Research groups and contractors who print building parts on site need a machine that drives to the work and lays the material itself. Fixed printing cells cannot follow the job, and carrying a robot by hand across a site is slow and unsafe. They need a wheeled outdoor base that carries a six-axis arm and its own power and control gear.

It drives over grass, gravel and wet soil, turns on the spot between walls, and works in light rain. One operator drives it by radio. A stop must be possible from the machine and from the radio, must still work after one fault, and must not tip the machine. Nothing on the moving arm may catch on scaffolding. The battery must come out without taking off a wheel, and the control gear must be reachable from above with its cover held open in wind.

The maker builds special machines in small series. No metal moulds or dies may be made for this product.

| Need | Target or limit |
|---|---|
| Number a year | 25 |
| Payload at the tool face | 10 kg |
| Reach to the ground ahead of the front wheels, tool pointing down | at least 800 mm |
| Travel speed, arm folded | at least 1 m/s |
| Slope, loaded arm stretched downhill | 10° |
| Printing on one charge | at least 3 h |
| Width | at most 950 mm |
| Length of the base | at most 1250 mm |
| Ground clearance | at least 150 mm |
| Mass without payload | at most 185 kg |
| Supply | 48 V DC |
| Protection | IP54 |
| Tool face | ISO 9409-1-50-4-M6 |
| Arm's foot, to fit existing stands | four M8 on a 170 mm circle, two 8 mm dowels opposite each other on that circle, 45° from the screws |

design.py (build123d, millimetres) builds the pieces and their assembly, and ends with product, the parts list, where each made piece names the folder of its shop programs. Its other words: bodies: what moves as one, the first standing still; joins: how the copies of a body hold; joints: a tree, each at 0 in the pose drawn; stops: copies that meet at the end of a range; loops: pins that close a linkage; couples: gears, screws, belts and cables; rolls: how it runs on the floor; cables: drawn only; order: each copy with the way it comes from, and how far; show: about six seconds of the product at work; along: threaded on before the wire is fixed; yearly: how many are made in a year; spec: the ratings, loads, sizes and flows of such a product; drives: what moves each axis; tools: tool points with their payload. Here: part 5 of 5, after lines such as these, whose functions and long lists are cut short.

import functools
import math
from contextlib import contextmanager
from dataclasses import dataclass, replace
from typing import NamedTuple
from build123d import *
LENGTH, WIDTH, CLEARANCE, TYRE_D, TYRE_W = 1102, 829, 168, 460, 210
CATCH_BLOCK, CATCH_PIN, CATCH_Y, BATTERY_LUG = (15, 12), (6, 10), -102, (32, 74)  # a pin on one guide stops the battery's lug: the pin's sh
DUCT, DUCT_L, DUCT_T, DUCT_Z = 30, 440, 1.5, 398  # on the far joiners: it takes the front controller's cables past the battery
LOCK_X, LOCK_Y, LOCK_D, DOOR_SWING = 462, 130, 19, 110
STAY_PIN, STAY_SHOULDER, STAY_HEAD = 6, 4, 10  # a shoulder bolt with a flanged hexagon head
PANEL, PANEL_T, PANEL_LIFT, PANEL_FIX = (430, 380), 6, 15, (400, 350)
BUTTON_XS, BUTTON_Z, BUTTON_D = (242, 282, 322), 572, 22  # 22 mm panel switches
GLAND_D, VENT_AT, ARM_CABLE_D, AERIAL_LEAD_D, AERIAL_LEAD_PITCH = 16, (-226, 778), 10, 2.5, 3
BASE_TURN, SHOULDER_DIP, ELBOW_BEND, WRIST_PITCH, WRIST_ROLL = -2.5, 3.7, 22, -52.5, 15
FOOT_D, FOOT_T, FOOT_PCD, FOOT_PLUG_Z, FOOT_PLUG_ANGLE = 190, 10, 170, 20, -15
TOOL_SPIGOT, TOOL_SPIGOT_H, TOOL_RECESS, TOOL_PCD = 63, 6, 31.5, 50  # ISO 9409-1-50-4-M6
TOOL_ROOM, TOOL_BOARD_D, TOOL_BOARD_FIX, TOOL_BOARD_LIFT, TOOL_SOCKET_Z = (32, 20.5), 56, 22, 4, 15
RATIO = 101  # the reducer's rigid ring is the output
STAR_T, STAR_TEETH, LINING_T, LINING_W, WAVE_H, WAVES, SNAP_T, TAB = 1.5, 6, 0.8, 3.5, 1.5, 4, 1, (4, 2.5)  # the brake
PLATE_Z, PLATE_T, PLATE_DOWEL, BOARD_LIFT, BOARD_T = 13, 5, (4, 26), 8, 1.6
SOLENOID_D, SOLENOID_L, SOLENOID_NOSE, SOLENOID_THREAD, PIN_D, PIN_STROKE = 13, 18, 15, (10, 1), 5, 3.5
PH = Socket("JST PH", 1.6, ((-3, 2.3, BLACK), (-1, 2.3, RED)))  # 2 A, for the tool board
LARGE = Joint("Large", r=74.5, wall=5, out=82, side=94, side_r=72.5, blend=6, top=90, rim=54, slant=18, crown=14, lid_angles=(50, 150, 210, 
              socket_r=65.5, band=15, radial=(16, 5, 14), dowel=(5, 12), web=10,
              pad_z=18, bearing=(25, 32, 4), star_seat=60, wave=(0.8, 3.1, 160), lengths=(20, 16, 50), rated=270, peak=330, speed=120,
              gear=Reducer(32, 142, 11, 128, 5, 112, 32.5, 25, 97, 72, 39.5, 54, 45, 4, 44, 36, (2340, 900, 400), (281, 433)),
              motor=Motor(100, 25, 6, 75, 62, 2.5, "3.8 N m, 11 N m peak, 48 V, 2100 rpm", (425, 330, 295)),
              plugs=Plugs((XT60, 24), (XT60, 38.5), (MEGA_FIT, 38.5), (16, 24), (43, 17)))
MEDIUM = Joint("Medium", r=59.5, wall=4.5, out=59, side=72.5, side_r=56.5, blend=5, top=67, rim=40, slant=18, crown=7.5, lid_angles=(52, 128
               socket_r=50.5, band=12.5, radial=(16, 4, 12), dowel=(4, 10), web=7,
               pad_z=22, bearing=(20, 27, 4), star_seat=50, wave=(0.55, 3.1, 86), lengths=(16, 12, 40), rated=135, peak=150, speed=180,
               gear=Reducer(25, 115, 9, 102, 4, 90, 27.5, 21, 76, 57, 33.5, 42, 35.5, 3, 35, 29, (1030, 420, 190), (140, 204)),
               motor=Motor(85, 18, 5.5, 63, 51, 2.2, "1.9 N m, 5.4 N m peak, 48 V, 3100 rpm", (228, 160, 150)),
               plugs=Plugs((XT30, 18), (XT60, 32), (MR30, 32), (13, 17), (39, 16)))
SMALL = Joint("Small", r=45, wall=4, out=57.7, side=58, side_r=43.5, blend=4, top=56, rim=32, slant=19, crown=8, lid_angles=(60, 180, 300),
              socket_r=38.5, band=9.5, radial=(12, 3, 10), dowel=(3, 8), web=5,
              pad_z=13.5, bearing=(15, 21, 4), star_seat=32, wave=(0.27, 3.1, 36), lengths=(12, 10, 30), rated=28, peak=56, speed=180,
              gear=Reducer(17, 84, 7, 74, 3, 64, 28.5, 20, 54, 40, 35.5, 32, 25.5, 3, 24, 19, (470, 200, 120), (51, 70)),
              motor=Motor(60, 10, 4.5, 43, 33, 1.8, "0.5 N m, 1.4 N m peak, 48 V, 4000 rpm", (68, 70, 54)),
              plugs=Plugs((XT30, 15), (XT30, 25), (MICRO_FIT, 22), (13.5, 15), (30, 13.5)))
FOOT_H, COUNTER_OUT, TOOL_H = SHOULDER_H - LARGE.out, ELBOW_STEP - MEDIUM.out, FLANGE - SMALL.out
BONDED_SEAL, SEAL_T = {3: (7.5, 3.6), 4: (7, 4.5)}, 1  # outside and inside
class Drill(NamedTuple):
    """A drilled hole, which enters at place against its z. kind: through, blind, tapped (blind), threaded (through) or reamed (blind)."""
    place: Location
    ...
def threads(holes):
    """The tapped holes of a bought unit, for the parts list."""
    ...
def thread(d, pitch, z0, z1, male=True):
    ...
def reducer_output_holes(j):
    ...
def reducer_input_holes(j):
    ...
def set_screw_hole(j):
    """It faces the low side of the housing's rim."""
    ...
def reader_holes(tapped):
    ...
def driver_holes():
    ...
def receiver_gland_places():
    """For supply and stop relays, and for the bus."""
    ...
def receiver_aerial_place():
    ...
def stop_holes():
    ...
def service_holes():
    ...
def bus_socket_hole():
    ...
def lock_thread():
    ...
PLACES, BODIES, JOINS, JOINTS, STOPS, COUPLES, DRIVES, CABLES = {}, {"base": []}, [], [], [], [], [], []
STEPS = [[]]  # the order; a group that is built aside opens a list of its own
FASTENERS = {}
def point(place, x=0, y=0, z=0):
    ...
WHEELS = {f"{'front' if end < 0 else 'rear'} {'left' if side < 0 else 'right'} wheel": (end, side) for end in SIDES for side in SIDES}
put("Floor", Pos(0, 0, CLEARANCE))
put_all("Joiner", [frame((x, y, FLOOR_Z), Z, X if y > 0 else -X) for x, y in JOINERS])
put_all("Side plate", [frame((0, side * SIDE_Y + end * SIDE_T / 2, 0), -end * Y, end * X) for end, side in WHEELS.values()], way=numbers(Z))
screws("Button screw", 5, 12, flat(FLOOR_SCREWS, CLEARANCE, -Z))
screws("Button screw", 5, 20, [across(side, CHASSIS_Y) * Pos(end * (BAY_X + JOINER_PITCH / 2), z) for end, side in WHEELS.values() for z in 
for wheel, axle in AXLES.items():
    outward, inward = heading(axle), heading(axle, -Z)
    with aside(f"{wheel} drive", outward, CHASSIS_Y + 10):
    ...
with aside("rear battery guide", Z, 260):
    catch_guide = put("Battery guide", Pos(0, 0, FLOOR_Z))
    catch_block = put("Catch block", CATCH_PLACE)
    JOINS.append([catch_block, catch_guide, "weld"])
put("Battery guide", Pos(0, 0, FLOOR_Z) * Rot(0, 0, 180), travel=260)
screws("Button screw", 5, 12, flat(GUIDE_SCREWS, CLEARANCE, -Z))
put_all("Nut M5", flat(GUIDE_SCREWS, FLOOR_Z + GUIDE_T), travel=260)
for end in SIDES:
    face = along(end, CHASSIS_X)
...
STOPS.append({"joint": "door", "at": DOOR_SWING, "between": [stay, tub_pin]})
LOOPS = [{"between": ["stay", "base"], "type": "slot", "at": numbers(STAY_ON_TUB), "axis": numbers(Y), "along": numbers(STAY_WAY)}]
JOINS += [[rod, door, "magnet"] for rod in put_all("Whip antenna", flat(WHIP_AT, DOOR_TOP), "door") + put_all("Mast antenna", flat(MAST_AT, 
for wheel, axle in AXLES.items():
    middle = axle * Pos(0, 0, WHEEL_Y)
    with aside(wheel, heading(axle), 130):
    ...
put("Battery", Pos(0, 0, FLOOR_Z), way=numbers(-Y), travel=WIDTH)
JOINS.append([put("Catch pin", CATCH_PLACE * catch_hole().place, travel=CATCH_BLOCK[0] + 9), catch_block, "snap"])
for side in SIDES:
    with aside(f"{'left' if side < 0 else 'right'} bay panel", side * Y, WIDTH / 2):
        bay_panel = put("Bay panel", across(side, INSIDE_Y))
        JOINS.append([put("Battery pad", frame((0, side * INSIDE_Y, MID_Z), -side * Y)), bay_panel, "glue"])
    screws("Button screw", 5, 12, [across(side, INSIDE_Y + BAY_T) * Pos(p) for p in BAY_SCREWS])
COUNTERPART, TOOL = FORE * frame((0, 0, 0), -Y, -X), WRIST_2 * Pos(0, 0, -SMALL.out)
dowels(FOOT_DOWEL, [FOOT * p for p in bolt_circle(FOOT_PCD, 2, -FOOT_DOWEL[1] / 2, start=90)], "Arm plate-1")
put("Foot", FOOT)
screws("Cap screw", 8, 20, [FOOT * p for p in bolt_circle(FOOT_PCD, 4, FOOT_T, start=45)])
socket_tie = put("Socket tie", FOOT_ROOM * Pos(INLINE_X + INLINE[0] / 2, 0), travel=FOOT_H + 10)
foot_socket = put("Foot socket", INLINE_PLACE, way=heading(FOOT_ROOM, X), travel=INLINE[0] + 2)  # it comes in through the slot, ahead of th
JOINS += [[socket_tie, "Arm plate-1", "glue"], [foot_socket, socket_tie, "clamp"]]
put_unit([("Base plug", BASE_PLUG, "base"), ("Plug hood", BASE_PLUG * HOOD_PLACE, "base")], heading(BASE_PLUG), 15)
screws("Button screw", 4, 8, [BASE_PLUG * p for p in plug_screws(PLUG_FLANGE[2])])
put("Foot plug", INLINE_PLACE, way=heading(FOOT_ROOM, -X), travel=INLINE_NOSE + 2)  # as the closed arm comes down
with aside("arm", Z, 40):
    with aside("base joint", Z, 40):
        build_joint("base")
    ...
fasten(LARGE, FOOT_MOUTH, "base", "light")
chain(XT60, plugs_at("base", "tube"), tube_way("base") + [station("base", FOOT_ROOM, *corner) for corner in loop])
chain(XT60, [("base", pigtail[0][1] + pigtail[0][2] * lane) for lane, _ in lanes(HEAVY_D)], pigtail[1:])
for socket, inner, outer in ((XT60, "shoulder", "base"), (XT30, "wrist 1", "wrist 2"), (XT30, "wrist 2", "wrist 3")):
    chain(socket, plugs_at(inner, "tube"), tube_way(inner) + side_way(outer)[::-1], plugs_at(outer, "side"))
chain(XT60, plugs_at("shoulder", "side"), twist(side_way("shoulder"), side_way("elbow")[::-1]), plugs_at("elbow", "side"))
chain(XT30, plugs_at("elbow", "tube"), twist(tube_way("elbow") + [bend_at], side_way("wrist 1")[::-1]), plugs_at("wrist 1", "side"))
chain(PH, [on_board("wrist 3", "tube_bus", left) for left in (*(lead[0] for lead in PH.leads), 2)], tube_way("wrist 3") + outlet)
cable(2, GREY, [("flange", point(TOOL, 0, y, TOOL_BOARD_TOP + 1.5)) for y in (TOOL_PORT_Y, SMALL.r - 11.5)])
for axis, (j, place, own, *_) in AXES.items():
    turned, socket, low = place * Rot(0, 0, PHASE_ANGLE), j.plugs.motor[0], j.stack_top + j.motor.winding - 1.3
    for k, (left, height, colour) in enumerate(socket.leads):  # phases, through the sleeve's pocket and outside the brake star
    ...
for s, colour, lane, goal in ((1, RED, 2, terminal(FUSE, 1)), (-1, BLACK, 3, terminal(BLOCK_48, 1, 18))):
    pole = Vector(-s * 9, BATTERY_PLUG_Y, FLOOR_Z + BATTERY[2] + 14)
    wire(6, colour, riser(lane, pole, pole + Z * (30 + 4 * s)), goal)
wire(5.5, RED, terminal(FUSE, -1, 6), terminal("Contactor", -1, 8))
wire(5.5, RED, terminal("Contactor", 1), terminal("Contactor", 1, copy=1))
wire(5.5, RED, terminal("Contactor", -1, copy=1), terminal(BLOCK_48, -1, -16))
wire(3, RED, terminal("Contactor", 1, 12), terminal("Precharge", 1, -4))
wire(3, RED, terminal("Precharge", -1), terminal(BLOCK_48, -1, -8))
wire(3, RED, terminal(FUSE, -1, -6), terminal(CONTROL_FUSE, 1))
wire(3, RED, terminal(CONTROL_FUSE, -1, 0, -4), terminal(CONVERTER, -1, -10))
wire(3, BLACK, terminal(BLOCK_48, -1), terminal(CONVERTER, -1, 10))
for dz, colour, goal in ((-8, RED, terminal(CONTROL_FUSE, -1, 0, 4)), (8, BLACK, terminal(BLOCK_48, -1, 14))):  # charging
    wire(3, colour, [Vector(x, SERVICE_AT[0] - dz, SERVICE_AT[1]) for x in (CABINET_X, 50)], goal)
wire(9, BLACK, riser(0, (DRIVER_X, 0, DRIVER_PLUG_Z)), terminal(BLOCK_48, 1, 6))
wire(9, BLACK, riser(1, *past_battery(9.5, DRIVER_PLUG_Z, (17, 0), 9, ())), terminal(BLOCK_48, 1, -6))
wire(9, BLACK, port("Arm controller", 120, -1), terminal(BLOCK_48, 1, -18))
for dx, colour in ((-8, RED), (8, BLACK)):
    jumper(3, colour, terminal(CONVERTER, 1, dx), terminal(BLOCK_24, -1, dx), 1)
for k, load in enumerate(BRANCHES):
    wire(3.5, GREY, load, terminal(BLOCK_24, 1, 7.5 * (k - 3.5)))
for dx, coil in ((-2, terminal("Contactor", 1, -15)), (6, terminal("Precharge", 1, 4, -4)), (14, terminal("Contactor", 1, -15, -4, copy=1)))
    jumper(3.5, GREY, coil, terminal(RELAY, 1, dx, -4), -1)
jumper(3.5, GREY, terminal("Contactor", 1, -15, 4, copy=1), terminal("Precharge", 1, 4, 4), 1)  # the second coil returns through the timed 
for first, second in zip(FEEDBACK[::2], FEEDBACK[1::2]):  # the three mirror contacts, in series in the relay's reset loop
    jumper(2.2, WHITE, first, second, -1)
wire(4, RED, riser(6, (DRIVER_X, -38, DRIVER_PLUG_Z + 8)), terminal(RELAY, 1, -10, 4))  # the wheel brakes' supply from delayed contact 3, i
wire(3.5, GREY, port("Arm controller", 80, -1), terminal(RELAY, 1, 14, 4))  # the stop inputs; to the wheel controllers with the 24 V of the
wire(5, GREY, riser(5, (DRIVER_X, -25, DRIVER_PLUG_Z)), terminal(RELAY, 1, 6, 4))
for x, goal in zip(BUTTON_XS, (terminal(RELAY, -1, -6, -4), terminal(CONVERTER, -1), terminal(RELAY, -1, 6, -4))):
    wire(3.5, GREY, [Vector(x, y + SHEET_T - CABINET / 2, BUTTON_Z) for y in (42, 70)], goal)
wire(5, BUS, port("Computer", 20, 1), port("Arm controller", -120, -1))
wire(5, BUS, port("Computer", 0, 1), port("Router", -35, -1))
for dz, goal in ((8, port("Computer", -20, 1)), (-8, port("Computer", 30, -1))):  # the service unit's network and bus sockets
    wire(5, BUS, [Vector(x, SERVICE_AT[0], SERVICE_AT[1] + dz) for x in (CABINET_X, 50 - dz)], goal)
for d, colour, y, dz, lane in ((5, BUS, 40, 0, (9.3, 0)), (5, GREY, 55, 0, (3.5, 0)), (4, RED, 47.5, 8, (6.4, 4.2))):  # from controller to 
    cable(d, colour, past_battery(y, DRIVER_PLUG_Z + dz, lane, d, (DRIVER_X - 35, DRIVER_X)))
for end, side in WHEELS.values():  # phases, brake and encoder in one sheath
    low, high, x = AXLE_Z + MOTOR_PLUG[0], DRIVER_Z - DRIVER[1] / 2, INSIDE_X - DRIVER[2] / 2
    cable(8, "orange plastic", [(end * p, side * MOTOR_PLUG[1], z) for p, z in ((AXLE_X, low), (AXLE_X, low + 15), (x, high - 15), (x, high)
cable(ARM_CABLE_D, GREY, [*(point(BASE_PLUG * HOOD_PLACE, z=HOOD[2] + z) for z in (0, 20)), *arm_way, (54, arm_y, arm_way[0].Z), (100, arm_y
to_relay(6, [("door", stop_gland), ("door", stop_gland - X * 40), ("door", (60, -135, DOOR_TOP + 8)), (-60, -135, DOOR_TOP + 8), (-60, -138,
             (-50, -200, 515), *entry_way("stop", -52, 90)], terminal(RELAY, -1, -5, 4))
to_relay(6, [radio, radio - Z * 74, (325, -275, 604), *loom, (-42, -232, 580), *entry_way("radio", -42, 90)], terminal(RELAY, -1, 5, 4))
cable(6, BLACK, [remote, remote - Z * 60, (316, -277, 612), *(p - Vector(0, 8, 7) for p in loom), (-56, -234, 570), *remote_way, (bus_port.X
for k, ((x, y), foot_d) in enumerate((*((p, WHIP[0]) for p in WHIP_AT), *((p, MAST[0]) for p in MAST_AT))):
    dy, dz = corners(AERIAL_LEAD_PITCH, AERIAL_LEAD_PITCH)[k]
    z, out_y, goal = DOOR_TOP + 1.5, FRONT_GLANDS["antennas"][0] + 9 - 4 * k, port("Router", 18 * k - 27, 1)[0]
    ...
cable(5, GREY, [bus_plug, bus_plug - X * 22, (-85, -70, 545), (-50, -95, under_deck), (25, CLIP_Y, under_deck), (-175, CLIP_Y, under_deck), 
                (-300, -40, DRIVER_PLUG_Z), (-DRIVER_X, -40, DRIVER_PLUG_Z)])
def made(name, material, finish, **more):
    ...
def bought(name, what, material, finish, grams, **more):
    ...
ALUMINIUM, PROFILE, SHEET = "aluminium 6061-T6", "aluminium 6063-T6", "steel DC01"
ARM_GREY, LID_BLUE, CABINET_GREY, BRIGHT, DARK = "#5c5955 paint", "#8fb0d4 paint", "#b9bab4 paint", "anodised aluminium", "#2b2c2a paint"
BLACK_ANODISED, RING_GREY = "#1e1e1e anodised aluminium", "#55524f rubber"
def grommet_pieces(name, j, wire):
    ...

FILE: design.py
def joint_pieces(j):
    size, g, m = j.name, j.gear, j.motor
    reducer = f"strain wave reducer, light hollow unit {g.size}, {RATIO} to 1 at its rigid ring, {g.torque[0]} N m average, {g.torque[1]} peak, crossed roller bearing, bore {g.bore}"
    motor = f"frameless torque motor {m.d} x {m.stack}, bore {m.bore}, {m.rating}"
    bearing = "thin ball bearing, series 67, shielded, {} x {} x {}".format(*j.bearing)
    ring = {"folder": f"{size.lower()}_flat_ring", "material": "rubber EPDM"}
    return {
        **made(f"{size} housing", "aluminium A356", ARM_GREY), **made(f"{size} lid", "PA12", LID_BLUE), **made(f"{size} lid gasket", "foam", "black foam"),
        **made(f"{size} output hub", ALUMINIUM, "aluminium"), **made(f"{size} rotor hub", ALUMINIUM, "#6a675e anodised aluminium"),
        **made(f"{size} cable tube", "stainless steel 304", "stainless steel"), **made(f"{size} brake star", "steel C45", "blackened steel"),
        **made(f"{size} mounting plate", ALUMINIUM, "aluminium"), **made(f"{size} drive board", "FR4", "green"), **made(f"{size} wear ring", "PTFE", "#2e2d2b plastic"),
        **made(f"{size} pressure ring", "stainless spring steel 301", "stainless steel"), **made(f"{size} seal foam", "foam", "black foam"),
        f"{size} black ring": {**ring, "finish": "black rubber"}, f"{size} grey ring": {**ring, "finish": RING_GREY},
        **bought(f"{size} reducer", reducer, "alloy steel in an aluminium case", "grey steel", g.grams[0]),
        **bought(f"{size} reducer output", reducer, "bearing steel", "bright steel", g.grams[1], threads=threads(reducer_output_holes(j))),
        **bought(f"{size} reducer input", reducer, "alloy steel", "bright steel", g.grams[2], threads=threads(reducer_input_holes(j))),
        **bought(f"{size} stator", motor, "laminated silicon steel", "steel", m.grams[0]), **bought(f"{size} windings", motor, "copper, potted", "copper", m.grams[1]),
        **bought(f"{size} rotor", motor, "steel ring with neodymium magnets", "nickel", m.grams[2]),
        **bought(f"{size} wave spring", f"wave spring washer for a {j.star_seat} shaft, {j.wave[1]} free, {j.wave[2]} N at {WAVE_H}", "spring steel", "steel", round(0.086 * j.star_seat * j.wave[0], 1), flexible=True),
        **bought(f"{size} snap ring", f"snap ring for a {j.star_seat} shaft", "spring steel", "blackened steel", round(j.star_seat / 10), flexible=True),
        **bought(f"{size} encoder disc", f"magnetic encoder disc {2 * j.disc_r:g}, 64 poles", "steel", "black", round(j.disc_r * 0.8)),
        **bought(f"{size} encoder ring", f"absolute magnetic encoder ring {2 * j.disc_r - 9:g}, two tracks, bore {j.tube_d} H6", "steel", "black", round(j.disc_r ** 2 / 30), threads=threads([set_screw_hole(j)])),
        **grommet_pieces(size, j, j.plugs.tube[0].wire),
        **bought(f"{size} tube bearing outer", bearing, "bearing steel", "steel", round(j.tube_d / 6, 1)), **bought(f"{size} tube bearing inner", bearing, "bearing steel", "steel", round(j.tube_d / 9, 1)),
        **bought(f"{size} lining", f"dry friction washer {j.star_seat} x {j.star_seat + 2 * LINING_W:g} x {LINING_T}, friction 0.35", "resin-bonded friction material", "#6b5a48 plastic", round(j.star_seat / 60, 1)),
    }


def standoff_piece(length, stud):
    return bought(f"Standoff {length}", f"hexagon standoff M3 x {length}, male and female", "brass", "nickel", length / 4,
                  threads=[thread(3, 0.5, 0, -stud), thread(3, 0.5, length, length - min(length - 1, 7), False)])


GEARMOTOR = "brushless servo motor 48 V 400 W with three-stage planetary gearhead 60 to 1, 69 N m, shaft 25, with spring brake 24 V 0.7 N m and encoder"
TYRE, PLUG = "turf tyre 18 x 8.50-8 with inner tube, 230 kg", "round connector 60 V 60 A, two power and four signal pins, with sealed flange and hood"
STOP, SOLENOID = "emergency stop station 68 x 68, 32 mm head, 2 NC", "tubular pull solenoid 12 V 3 W, stroke 4, with guided pin 5 and return spring"
HINGE, LOCK, SERVICE_UNIT = "weld-on hinge 8 x 50", "quarter-turn cabinet lock with square insert, detent and seals", "service interface: network, USB and charging socket 48 V under two flaps, and a sealed M12 CAN socket"
BALL_BEARING, INLINE_PAIR = "ball bearing 6008-2RS, 40 x 68 x 15", "in-line connector pair 60 V 60 A, two power and two signal pins, keyed and latching"
BUTTON_THREAD, GLAND_THREAD = [thread(BUTTON_D, 1, 0, -14)], [thread(GLAND_D, 1.5, 0, -9)]

product = {
    "name": "Wheeled outdoor base with six-axis arm",
    "yearly": 25,
    "pieces": {
        **joint_pieces(LARGE), **joint_pieces(MEDIUM), **joint_pieces(SMALL), **grommet_pieces("Tool lead", SMALL, PH.wire),
        **made("Medium grey ring", "rubber EPDM", RING_GREY), "Large light ring": {"folder": "large_flat_ring", "material": "rubber EPDM", "finish": "#b4b2ae rubber"},
        **made("Elbow counterpart", "aluminium A356", ARM_GREY), **made("Foot", ALUMINIUM, BRIGHT), **made("Tool flange", ALUMINIUM, "#7d7a76 anodised aluminium"),
        **made("Upper tube", ALUMINIUM, BRIGHT), **made("Forearm tube", ALUMINIUM, BRIGHT), **made("Tool board", "FR4", "green"),
        **made("Shoulder flange", ALUMINIUM, BRIGHT), **made("Upper elbow flange", ALUMINIUM, BRIGHT), **made("Lower elbow flange", ALUMINIUM, BRIGHT), **made("Wrist flange", ALUMINIUM, BRIGHT),
        **made("Floor", ALUMINIUM, DARK), **made("Top cover", ALUMINIUM, DARK), **made("Side plate", ALUMINIUM, DARK), **made("Bay panel", ALUMINIUM, "#6f6f6c anodised aluminium"),
        **made("End plate", ALUMINIUM, BRIGHT), **made("Joiner", ALUMINIUM, "aluminium"), **made("Battery guide", SHEET, "zinc steel"), **made("Catch block", "mild steel S235", "zinc steel"),
        **made("Deck post", ALUMINIUM, BRIGHT), **made("Post block", ALUMINIUM, BLACK_ANODISED), **made("Rail block", ALUMINIUM, BLACK_ANODISED), **made("Deck spacer", "stainless steel 304", "stainless steel"), **made("Deck", ALUMINIUM, "#45443e paint"),
        **made("Long rail", PROFILE, BRIGHT), **made("Arm rail", PROFILE, BRIGHT), **made("Cabinet rail", PROFILE, BRIGHT), **made("Arm plate", ALUMINIUM, BRIGHT),
        **made("Hub carrier", ALUMINIUM, BRIGHT), **made("Wheel hub", "alloy steel 42CrMo4", "zinc steel"), **made("Bearing spacer", "mild steel S235", "steel"), **made("Hub cap", ALUMINIUM, BRIGHT),
        **made("Rim half", SHEET, "zinc steel"), **made("Inner rim half", SHEET, "zinc steel"),
        **made("Cabinet tub", SHEET, CABINET_GREY), **made("Cabinet front", SHEET, CABINET_GREY), **made("Cabinet back", SHEET, CABINET_GREY), **made("Door", SHEET, CABINET_GREY),
        **made("Door gasket", "foam", "black foam"), **made("Stop gasket", "foam", "black foam"), **made("Mounting panel", ALUMINIUM, "aluminium"),
        **made("Door stay", "mild steel S235", "zinc steel"), **made("Stay block", "mild steel S235", CABINET_GREY), **made("Stay bracket", ALUMINIUM, "aluminium"),
        **bought("Stay screw", f"hexagon head shoulder bolt {STAY_PIN} x {STAY_SHOULDER}, M5", "alloy steel", "zinc steel", 4, threads=[thread(5, 0.8, 0, -8)]),
        **bought("Brake solenoid", SOLENOID, "steel and copper", "zinc steel", 17, threads=[thread(*SOLENOID_THREAD, 0, -PLATE_T)]), **bought("Brake pin", SOLENOID, "hardened steel", "steel", 5),
        **bought("Motor read head", "magnetic read head 5 V, incremental", "plastic", "black plastic", 2, threads=threads(reader_holes(True))),
        **bought("Output read head", "magnetic read head 5 V, absolute 18 bit", "plastic", "black plastic", 2),
        **standoff_piece(PLATE_Z, 6), **standoff_piece(BOARD_LIFT, 11), **standoff_piece(TOOL_BOARD_LIFT, 5),
        **bought("Base plug", PLUG, "zinc", "#9b9ca4 plastic", 130), **bought("Plug hood", PLUG, "PA6", "#e4e0da plastic", 30),
        **bought("Foot socket", INLINE_PAIR, "PA6", "yellow plastic", 6), **bought("Foot plug", INLINE_PAIR, "PA6", "yellow plastic", 6),
        **bought("Socket tie", "adhesive cable tie base 19 x 19, with its tie as a clip", "PA6", "black plastic", 1.5),
        **bought("Tool socket", "M8 socket, eight pins, 24 V 0.6 A", "brass", "nickel", 5, threads=[thread(8, 1, 0, -11)]),
        **bought("Tyre", TYRE, "rubber", "#262624 rubber", 4300), **bought("Inner tube", TYRE, "butyl rubber", "black rubber", 600),
        **bought("Gearmotor", GEARMOTOR, "steel and aluminium", "black paint", 5500), **bought("Gearmotor shaft", GEARMOTOR, "alloy steel", "steel", 410),
        **bought("Wheel bearing outer", BALL_BEARING, "bearing steel", "steel", 120), **bought("Wheel bearing inner", BALL_BEARING, "bearing steel", "steel", 70),
        **bought("Wheel seal", "rotary shaft seal 50 x 68 x 8, type A, nbr", "rubber NBR", "black rubber", 24),
        **bought("Hub circlip", "external circlip DIN 471 40 x 1.75", "spring steel", "blackened steel", 6, flexible=True),
        **bought("Battery", "lithium-ion battery cassette 48 V 30 Ah, 90 A, with protection board, fuse, thermistor, plug, stop lug and two handles", "cells in an aluminium case", "#27364f paint", 9500),
        **made("Battery pad", "foam", "black foam"),
        **bought("Catch pin", f"ball lock pin {CATCH_PIN[0]} x {CATCH_BLOCK[0]}, with push button", "stainless steel", "stainless steel", 15),
        **bought("Wheel controller", "dual brushless controller 48 V 2 x 30 A, logic on 24 V, CAN, stop inputs, brake outputs fed only by their own isolated 24 V input", "aluminium", "black paint", 520, threads=threads(driver_holes())),
        **bought("Chassis grommet", "rubber grommet 40 x 3", "rubber", "black rubber", 5), **bought("Cabinet grommet", "rubber grommet 40 x 1.5", "rubber", "black rubber", 4),
        **bought("Cable duct", f"wiring duct {DUCT} x {DUCT}, closed walls", "PVC", "grey plastic", 75), **bought("Duct lid", f"snap-on lid for a {DUCT} wiring duct", "PVC", "grey plastic", 30),
        **bought("Conduit", "cable conduit 35 x 2", "PA6", "black plastic", 25),
        **bought("Deck lamp", "signal lamp 16 mm, LED, 24 V, green", "PC", "#2ee08a plastic", 12, threads=GLAND_THREAD),
        **bought("Breather", "pressure balance vent M16", "PA6", "#d8d8d4 plastic", 8, threads=GLAND_THREAD),
        **bought("Cable gland", "cable gland M16, for a 6 cable", "PA6", "black plastic", 9, threads=GLAND_THREAD), **bought("Arm gland", f"cable gland M16, for a {ARM_CABLE_D} cable", "PA6", "black plastic", 9, threads=GLAND_THREAD),
        **bought("Link gland", "cable gland M16, for a 5 cable", "PA6", "black plastic", 9, threads=GLAND_THREAD), **bought("Antenna gland", "cable entry M16, square, split for four leads", "PA6", "black plastic", 9, threads=GLAND_THREAD),
        **bought("Floor plug", "blanking plug M16", "PA6", "black plastic", 9, threads=GLAND_THREAD), **bought("Bus plug", "M12 plug, five pins, moulded", "TPU and brass", "black plastic", 12, threads=[thread(12, 1, 0, -7)]),
        **bought("Cable clip", "adhesive cable tie base 19 x 19, with its tie", "PA6", "black plastic", 1.5), **bought("Loom tie", "adhesive cable tie base 19 x 19, with a long tie", "PA6", "black plastic", 2),
        **bought("Panel nut M16", "lock nut M16 x 1.5", "PA6", "black plastic", 2, threads=[thread(GLAND_D, 1.5, 0, 4, False)]),
        **bought("Slot nut", "T-slot nut for profile, slot 5, M5", "mild steel", "zinc steel", 2.3, threads=[thread(5, 0.8, 0.8, -3.7, False)]),
        **bought("Angle bracket", "die-cast angle bracket for 20 series profile", "aluminium", "aluminium", 18), **bought("Rail cap", "end cap for 20 x 20 profile", "TPE", "black plastic", 1.5),
        **bought("Panel spacer", f"hexagon standoff M5 x {PANEL_LIFT}", "steel", "zinc steel", 4.4, threads=[thread(5, 0.8, 0, PANEL_LIFT, False)]),
        **bought("Arm controller", "arm controller 48 V DC, 35 A, 60 A peak, logic on 24 V, with safety inputs and braking resistor", "steel and electronics", "#8d9399 paint", 4300),
        **bought("Computer", "fanless computer 24 V 30 W, CAN and Ethernet", "aluminium and electronics", "black paint", 1100),
        **bought("Router", "wireless router 24 V 6 W, four antenna sockets", "aluminium and electronics", "#33507a paint", 250),
        **bought("Clip rail", "top hat rail 35 x 7.5", "steel", "zinc steel", 87), **bought("Fuse rail", "top hat rail 35 x 7.5, short", "steel", "zinc steel", 21),
        **bought("Branch fuses", "two-pole distribution module 24 V 10 A, eight ways with quick fuses: three 3 A, three 2 A, 1 A and 0.5 A", "PA6", "light grey plastic", 130),
        **bought("Main fuse", "fuse switch 63 A 60 V DC", "PA6", "light grey plastic", 180), **bought("Contactor", "DC contactor 60 V 80 A, coil 24 V, with a mirror contact", "PA6", "dark grey plastic", 480),
        **bought("Safety relay", "two-channel safety relay 24 V, three instant and three delayed safety contacts of 5 A, monitored reset with feedback loop", "PA6", "yellow plastic", 350), **bought("Converter", "DC converter 48 V to 24 V 10 A, with remote on", "aluminium", "aluminium", 510),
        **bought("Precharge", "precharge relay 60 V, 22 ohm, coil 24 V, with a timed contact and a mirror contact", "PA6", "light grey plastic", 110),
        **bought("Terminal block", "two-pole distribution block 80 A, with two 30 A fuses and one 40 A", "PA6", "blue plastic", 190), **bought("Control fuse", "fuse terminal 15 A 60 V DC", "PA6", "light grey plastic", 40),
        **bought("White button", "push button 22 mm, lit 24 V, white", "PC", "#f6f3dc plastic", 20, threads=BUTTON_THREAD),
        **bought("Green button", "push button 22 mm, lit 24 V, green", "PC", "#8fe8cc plastic", 20, threads=BUTTON_THREAD),
        **bought("Key switch", "key switch 22 mm, 2 positions", "zinc", "nickel", 45, threads=BUTTON_THREAD),
        **bought("Contact block", "contact block 24 V 3 A with mounting collar", "PA6", "black plastic", 30, threads=[thread(BUTTON_D, 1, 0, 14, False)]),
        **bought("Legend plate", "self-adhesive legend plate 30 x 16", "ABS", "#1d2740 plastic", 1),
        **bought("Receiver", "radio remote receiver 24 V with two stop relays and CAN", "ABS", "#e08a1e plastic", 800,
                 threads=threads([Drill(receiver_aerial_place(), 8, 8), *(Drill(p, GLAND_D, 10, fine=1.5) for p in receiver_gland_places())])),
        **bought("Receiver aerial", "stub aerial 433 MHz", "TPE", "black plastic", 20, threads=[thread(8, 1.25, 0, -6)]),
        **bought("Whip antenna", "whip antenna with neodymium magnet foot", "neodymium magnet and steel", "black plastic", 35), **bought("Mast antenna", "wireless antenna with neodymium magnet foot", "neodymium magnet and ABS", "black plastic", 50),
        **bought("Stop base", STOP, "ABS", "black plastic", 71, threads=threads(stop_holes())), **bought("Stop cover", STOP, "ABS", "#e8c81e plastic", 40),
        **bought("Stop collar", STOP, "PA6", "black plastic", 14), **bought("Stop head", STOP, "PA6", "#d0302a plastic", 14),
        **bought("Service frame", SERVICE_UNIT, "PA6", "black plastic", 150, threads=threads([*service_holes(), bus_socket_hole()])), **bought("Service flap", SERVICE_UNIT, "PC", "#8a8886 plastic", 14),
        **bought("Hinge pin half", HINGE, "mild steel", "black paint", 12), **bought("Hinge eye half", HINGE, "mild steel", "black paint", 8),
        **bought("Hinge clip", "circlip for a 5 pin", "spring steel", "blackened steel", 0.1, flexible=True), **bought("Thick washer 5", "washer 5.3 x 15 x 3", "steel", "zinc steel", 3.6),
        **bought("Lock body", LOCK, "zinc", "black paint", 30, threads=[thread(LOCK_D, 1, 0, -16)]), **bought("Lock insert", LOCK, "zinc", "zinc", 18, threads=threads([lock_thread()])),
        **bought("Lock tongue", "tongue 32 for a quarter-turn lock", "steel", "zinc steel", 24), **bought("Washer 5", "washer 5.3 x 15 x 1.2", "stainless steel", "stainless steel", 1.4),
        **bought("Lock nut", "lock nut M19 x 1", "steel", "zinc steel", 7, threads=[thread(LOCK_D, 1, 0, 4, False)]),
        **{f"Nut M{d}": {"bought": f"ISO4032 M{d}"} for d in (3, 4, 5, 6)}, "Washer 12": {"bought": "ISO7089 M12"},
        **{f"Bonded seal M{d}": {"bought": f"bonded seal M{d}, {inside} x {outside} x {SEAL_T}, nitrile", "material": "zinc steel", "finish": "zinc steel", "grams": 0.2} for d, (outside, inside) in BONDED_SEAL.items()},
        **FASTENERS,
    },
    "bodies": BODIES,
    "joins": JOINS,
    "joints": JOINTS,
    "stops": STOPS,
    "loops": LOOPS,
    "couples": COUPLES,
    "drives": DRIVES,
    "tools": [{"on": "Tool flange-1", "at": point(TOOL, z=-TOOL_H), "payload_kg": 10}],
    "rolls": {"along": [-1, 0, 0], "wheels": [[wheel, f"Tyre-{k + 1}"] for k, wheel in enumerate(WHEELS)]},
    # Rails
    #   48 V, 90 A, from the battery (its own protection board and thermistor) through the 63 A fuse switch, on 10 mm2 wire.
    #   48 V switched: through both contactors in series to the terminal block; from its fuses 2 x 4 mm2 to each wheel controller (30 A) and to the arm controller (40 A).
    #     At a start the first contactor closes, the precharge relay fills the drives' capacitors through 22 ohm, and after 0.5 s closes the second.
    #   48 V control, ahead of the contactors, through the 15 A fuse on 1.5 mm2: the converter, which the key switch turns on, and the charging socket.
    #   24 V, 10 A, from the converter on 1.5 mm2 to the branch fuses; from them on 0.34 mm2 at least. Not cut by a stop: computer (3 A), router (1 A), the arm controller's logic (3 A),
    #     deck lamp (0.5 A), safety relay with buttons and receiver (2 A), and the instant contacts with the wheel controllers' logic (2 A).
    #   24 V coils, 0.6 A (2 A fuse), cut by a stop: delayed contact 1 to the first contactor and the precharge relay, delayed contact 2 straight to the second contactor.
    #   24 V brakes, 1.7 A (3 A fuse), cut by a stop: delayed contact 3 and the red two-core lead to both wheel controllers' brake inputs, which alone feed their brake outputs.
    #   48 V arm, 35 A and 60 A at peak, from the arm controller through the base plug and the connector in the foot, then red and black from board to board: 4 mm2 and XT60 plugs as far as the elbow,
    #     1.5 mm2 and XT30 plugs behind the elbow board's 15 A fuse, and 0.5 mm2 to the tool board behind the last wrist board's 1.5 A fuse.
    #   On each drive board: 12 V 0.6 A (gate drivers, brake), 5 V (read heads), 3.3 V (controller, bus). On the tool board: 24 V 0.6 A for the tool socket.
    # Loads and inputs
    #   Joint motor: the three-phase bridge of its own drive board, by a plug with three phase leads (rated and peak: large 16 and 20 A, medium 12 and 13 A, small 3.2 and 6.4 A).
    #     Each leg has a shunt that is read in both directions. Brake solenoid: that board's low-side switch, by two leads.
    #   Motor read head and output read head: that board's counter and serial inputs, by a five-core and a six-core lead. The blue pair is the RS-485 bus to the arm controller;
    #     each board guards it with a TVS array, and it ends in 120 ohm on the tool board.
    #   Wheel motor, its brake and its encoder: one channel of the wheel controller on its axle, by one orange hybrid cable.
    #   The computer reaches the wheel controllers by CAN (sealed socket of the service unit, grey cable, blue link), the receiver by CAN (its second black cable),
    #     and the arm controller and router by Ethernet. Four leads join router and antennas.
    #   Stop button and radio stop: the safety relay's two channels, by the black cables; the buttons: its start and reset inputs.
    #   Mirror contacts of both contactors and of the precharge relay: in series in the safety relay's reset loop, by the white wires. If one has welded, the relay does not reset.
    # A stop is of category 1: the relay's instant contacts make arm and wheel controllers ramp down, the wheels at 0.2 g at most, and at 0.05 g unless the arm is folded; after 1 s its delayed contacts drop both contactors
    #   and cut the wheel brakes' supply, so their springs close them whatever the controllers do.
    #   If the supply fails, a joint's board holds its pin on the motor's own voltage while it brakes. The base drives at 0.3 m/s at most unless the arm is folded.
    # The wires through each joint are gripped untwisted at the axis' zero, with 3 of slack between the two grommets for a turn each way; they are drawn without it
    "cables": CABLES,
    "order": STEPS[0],
    "show": [
        {"move": {"roll": 400, "shoulder": 40, "elbow": -55, "wrist 1": -30}, "seconds": 1.5},
        {"move": {"base": -35, "shoulder": 25, "elbow": -50, "wrist 1": 2, "wrist 2": -WRIST_ROLL}, "seconds": 1},
        {"move": {"base": 40, "wrist 3": 75}, "seconds": 1.6, "steady": True},
        {"move": {"base": 0, "shoulder": 70, "elbow": -90, "wrist 1": -40, "wrist 2": 60, "wrist 3": 360}, "seconds": 2},
    ],
    "spec": {"grams": 160000, "volts": 48, "ip": 54, "size": [None, WIDTH, None],  # the mass is an estimate: 29 kg of arm, the rest base and cabinet
             "mates": [["Tool flange-1", f"PCD {TOOL_PCD}"], ["Foot-1", f"PCD {FOOT_PCD}"]]},
}
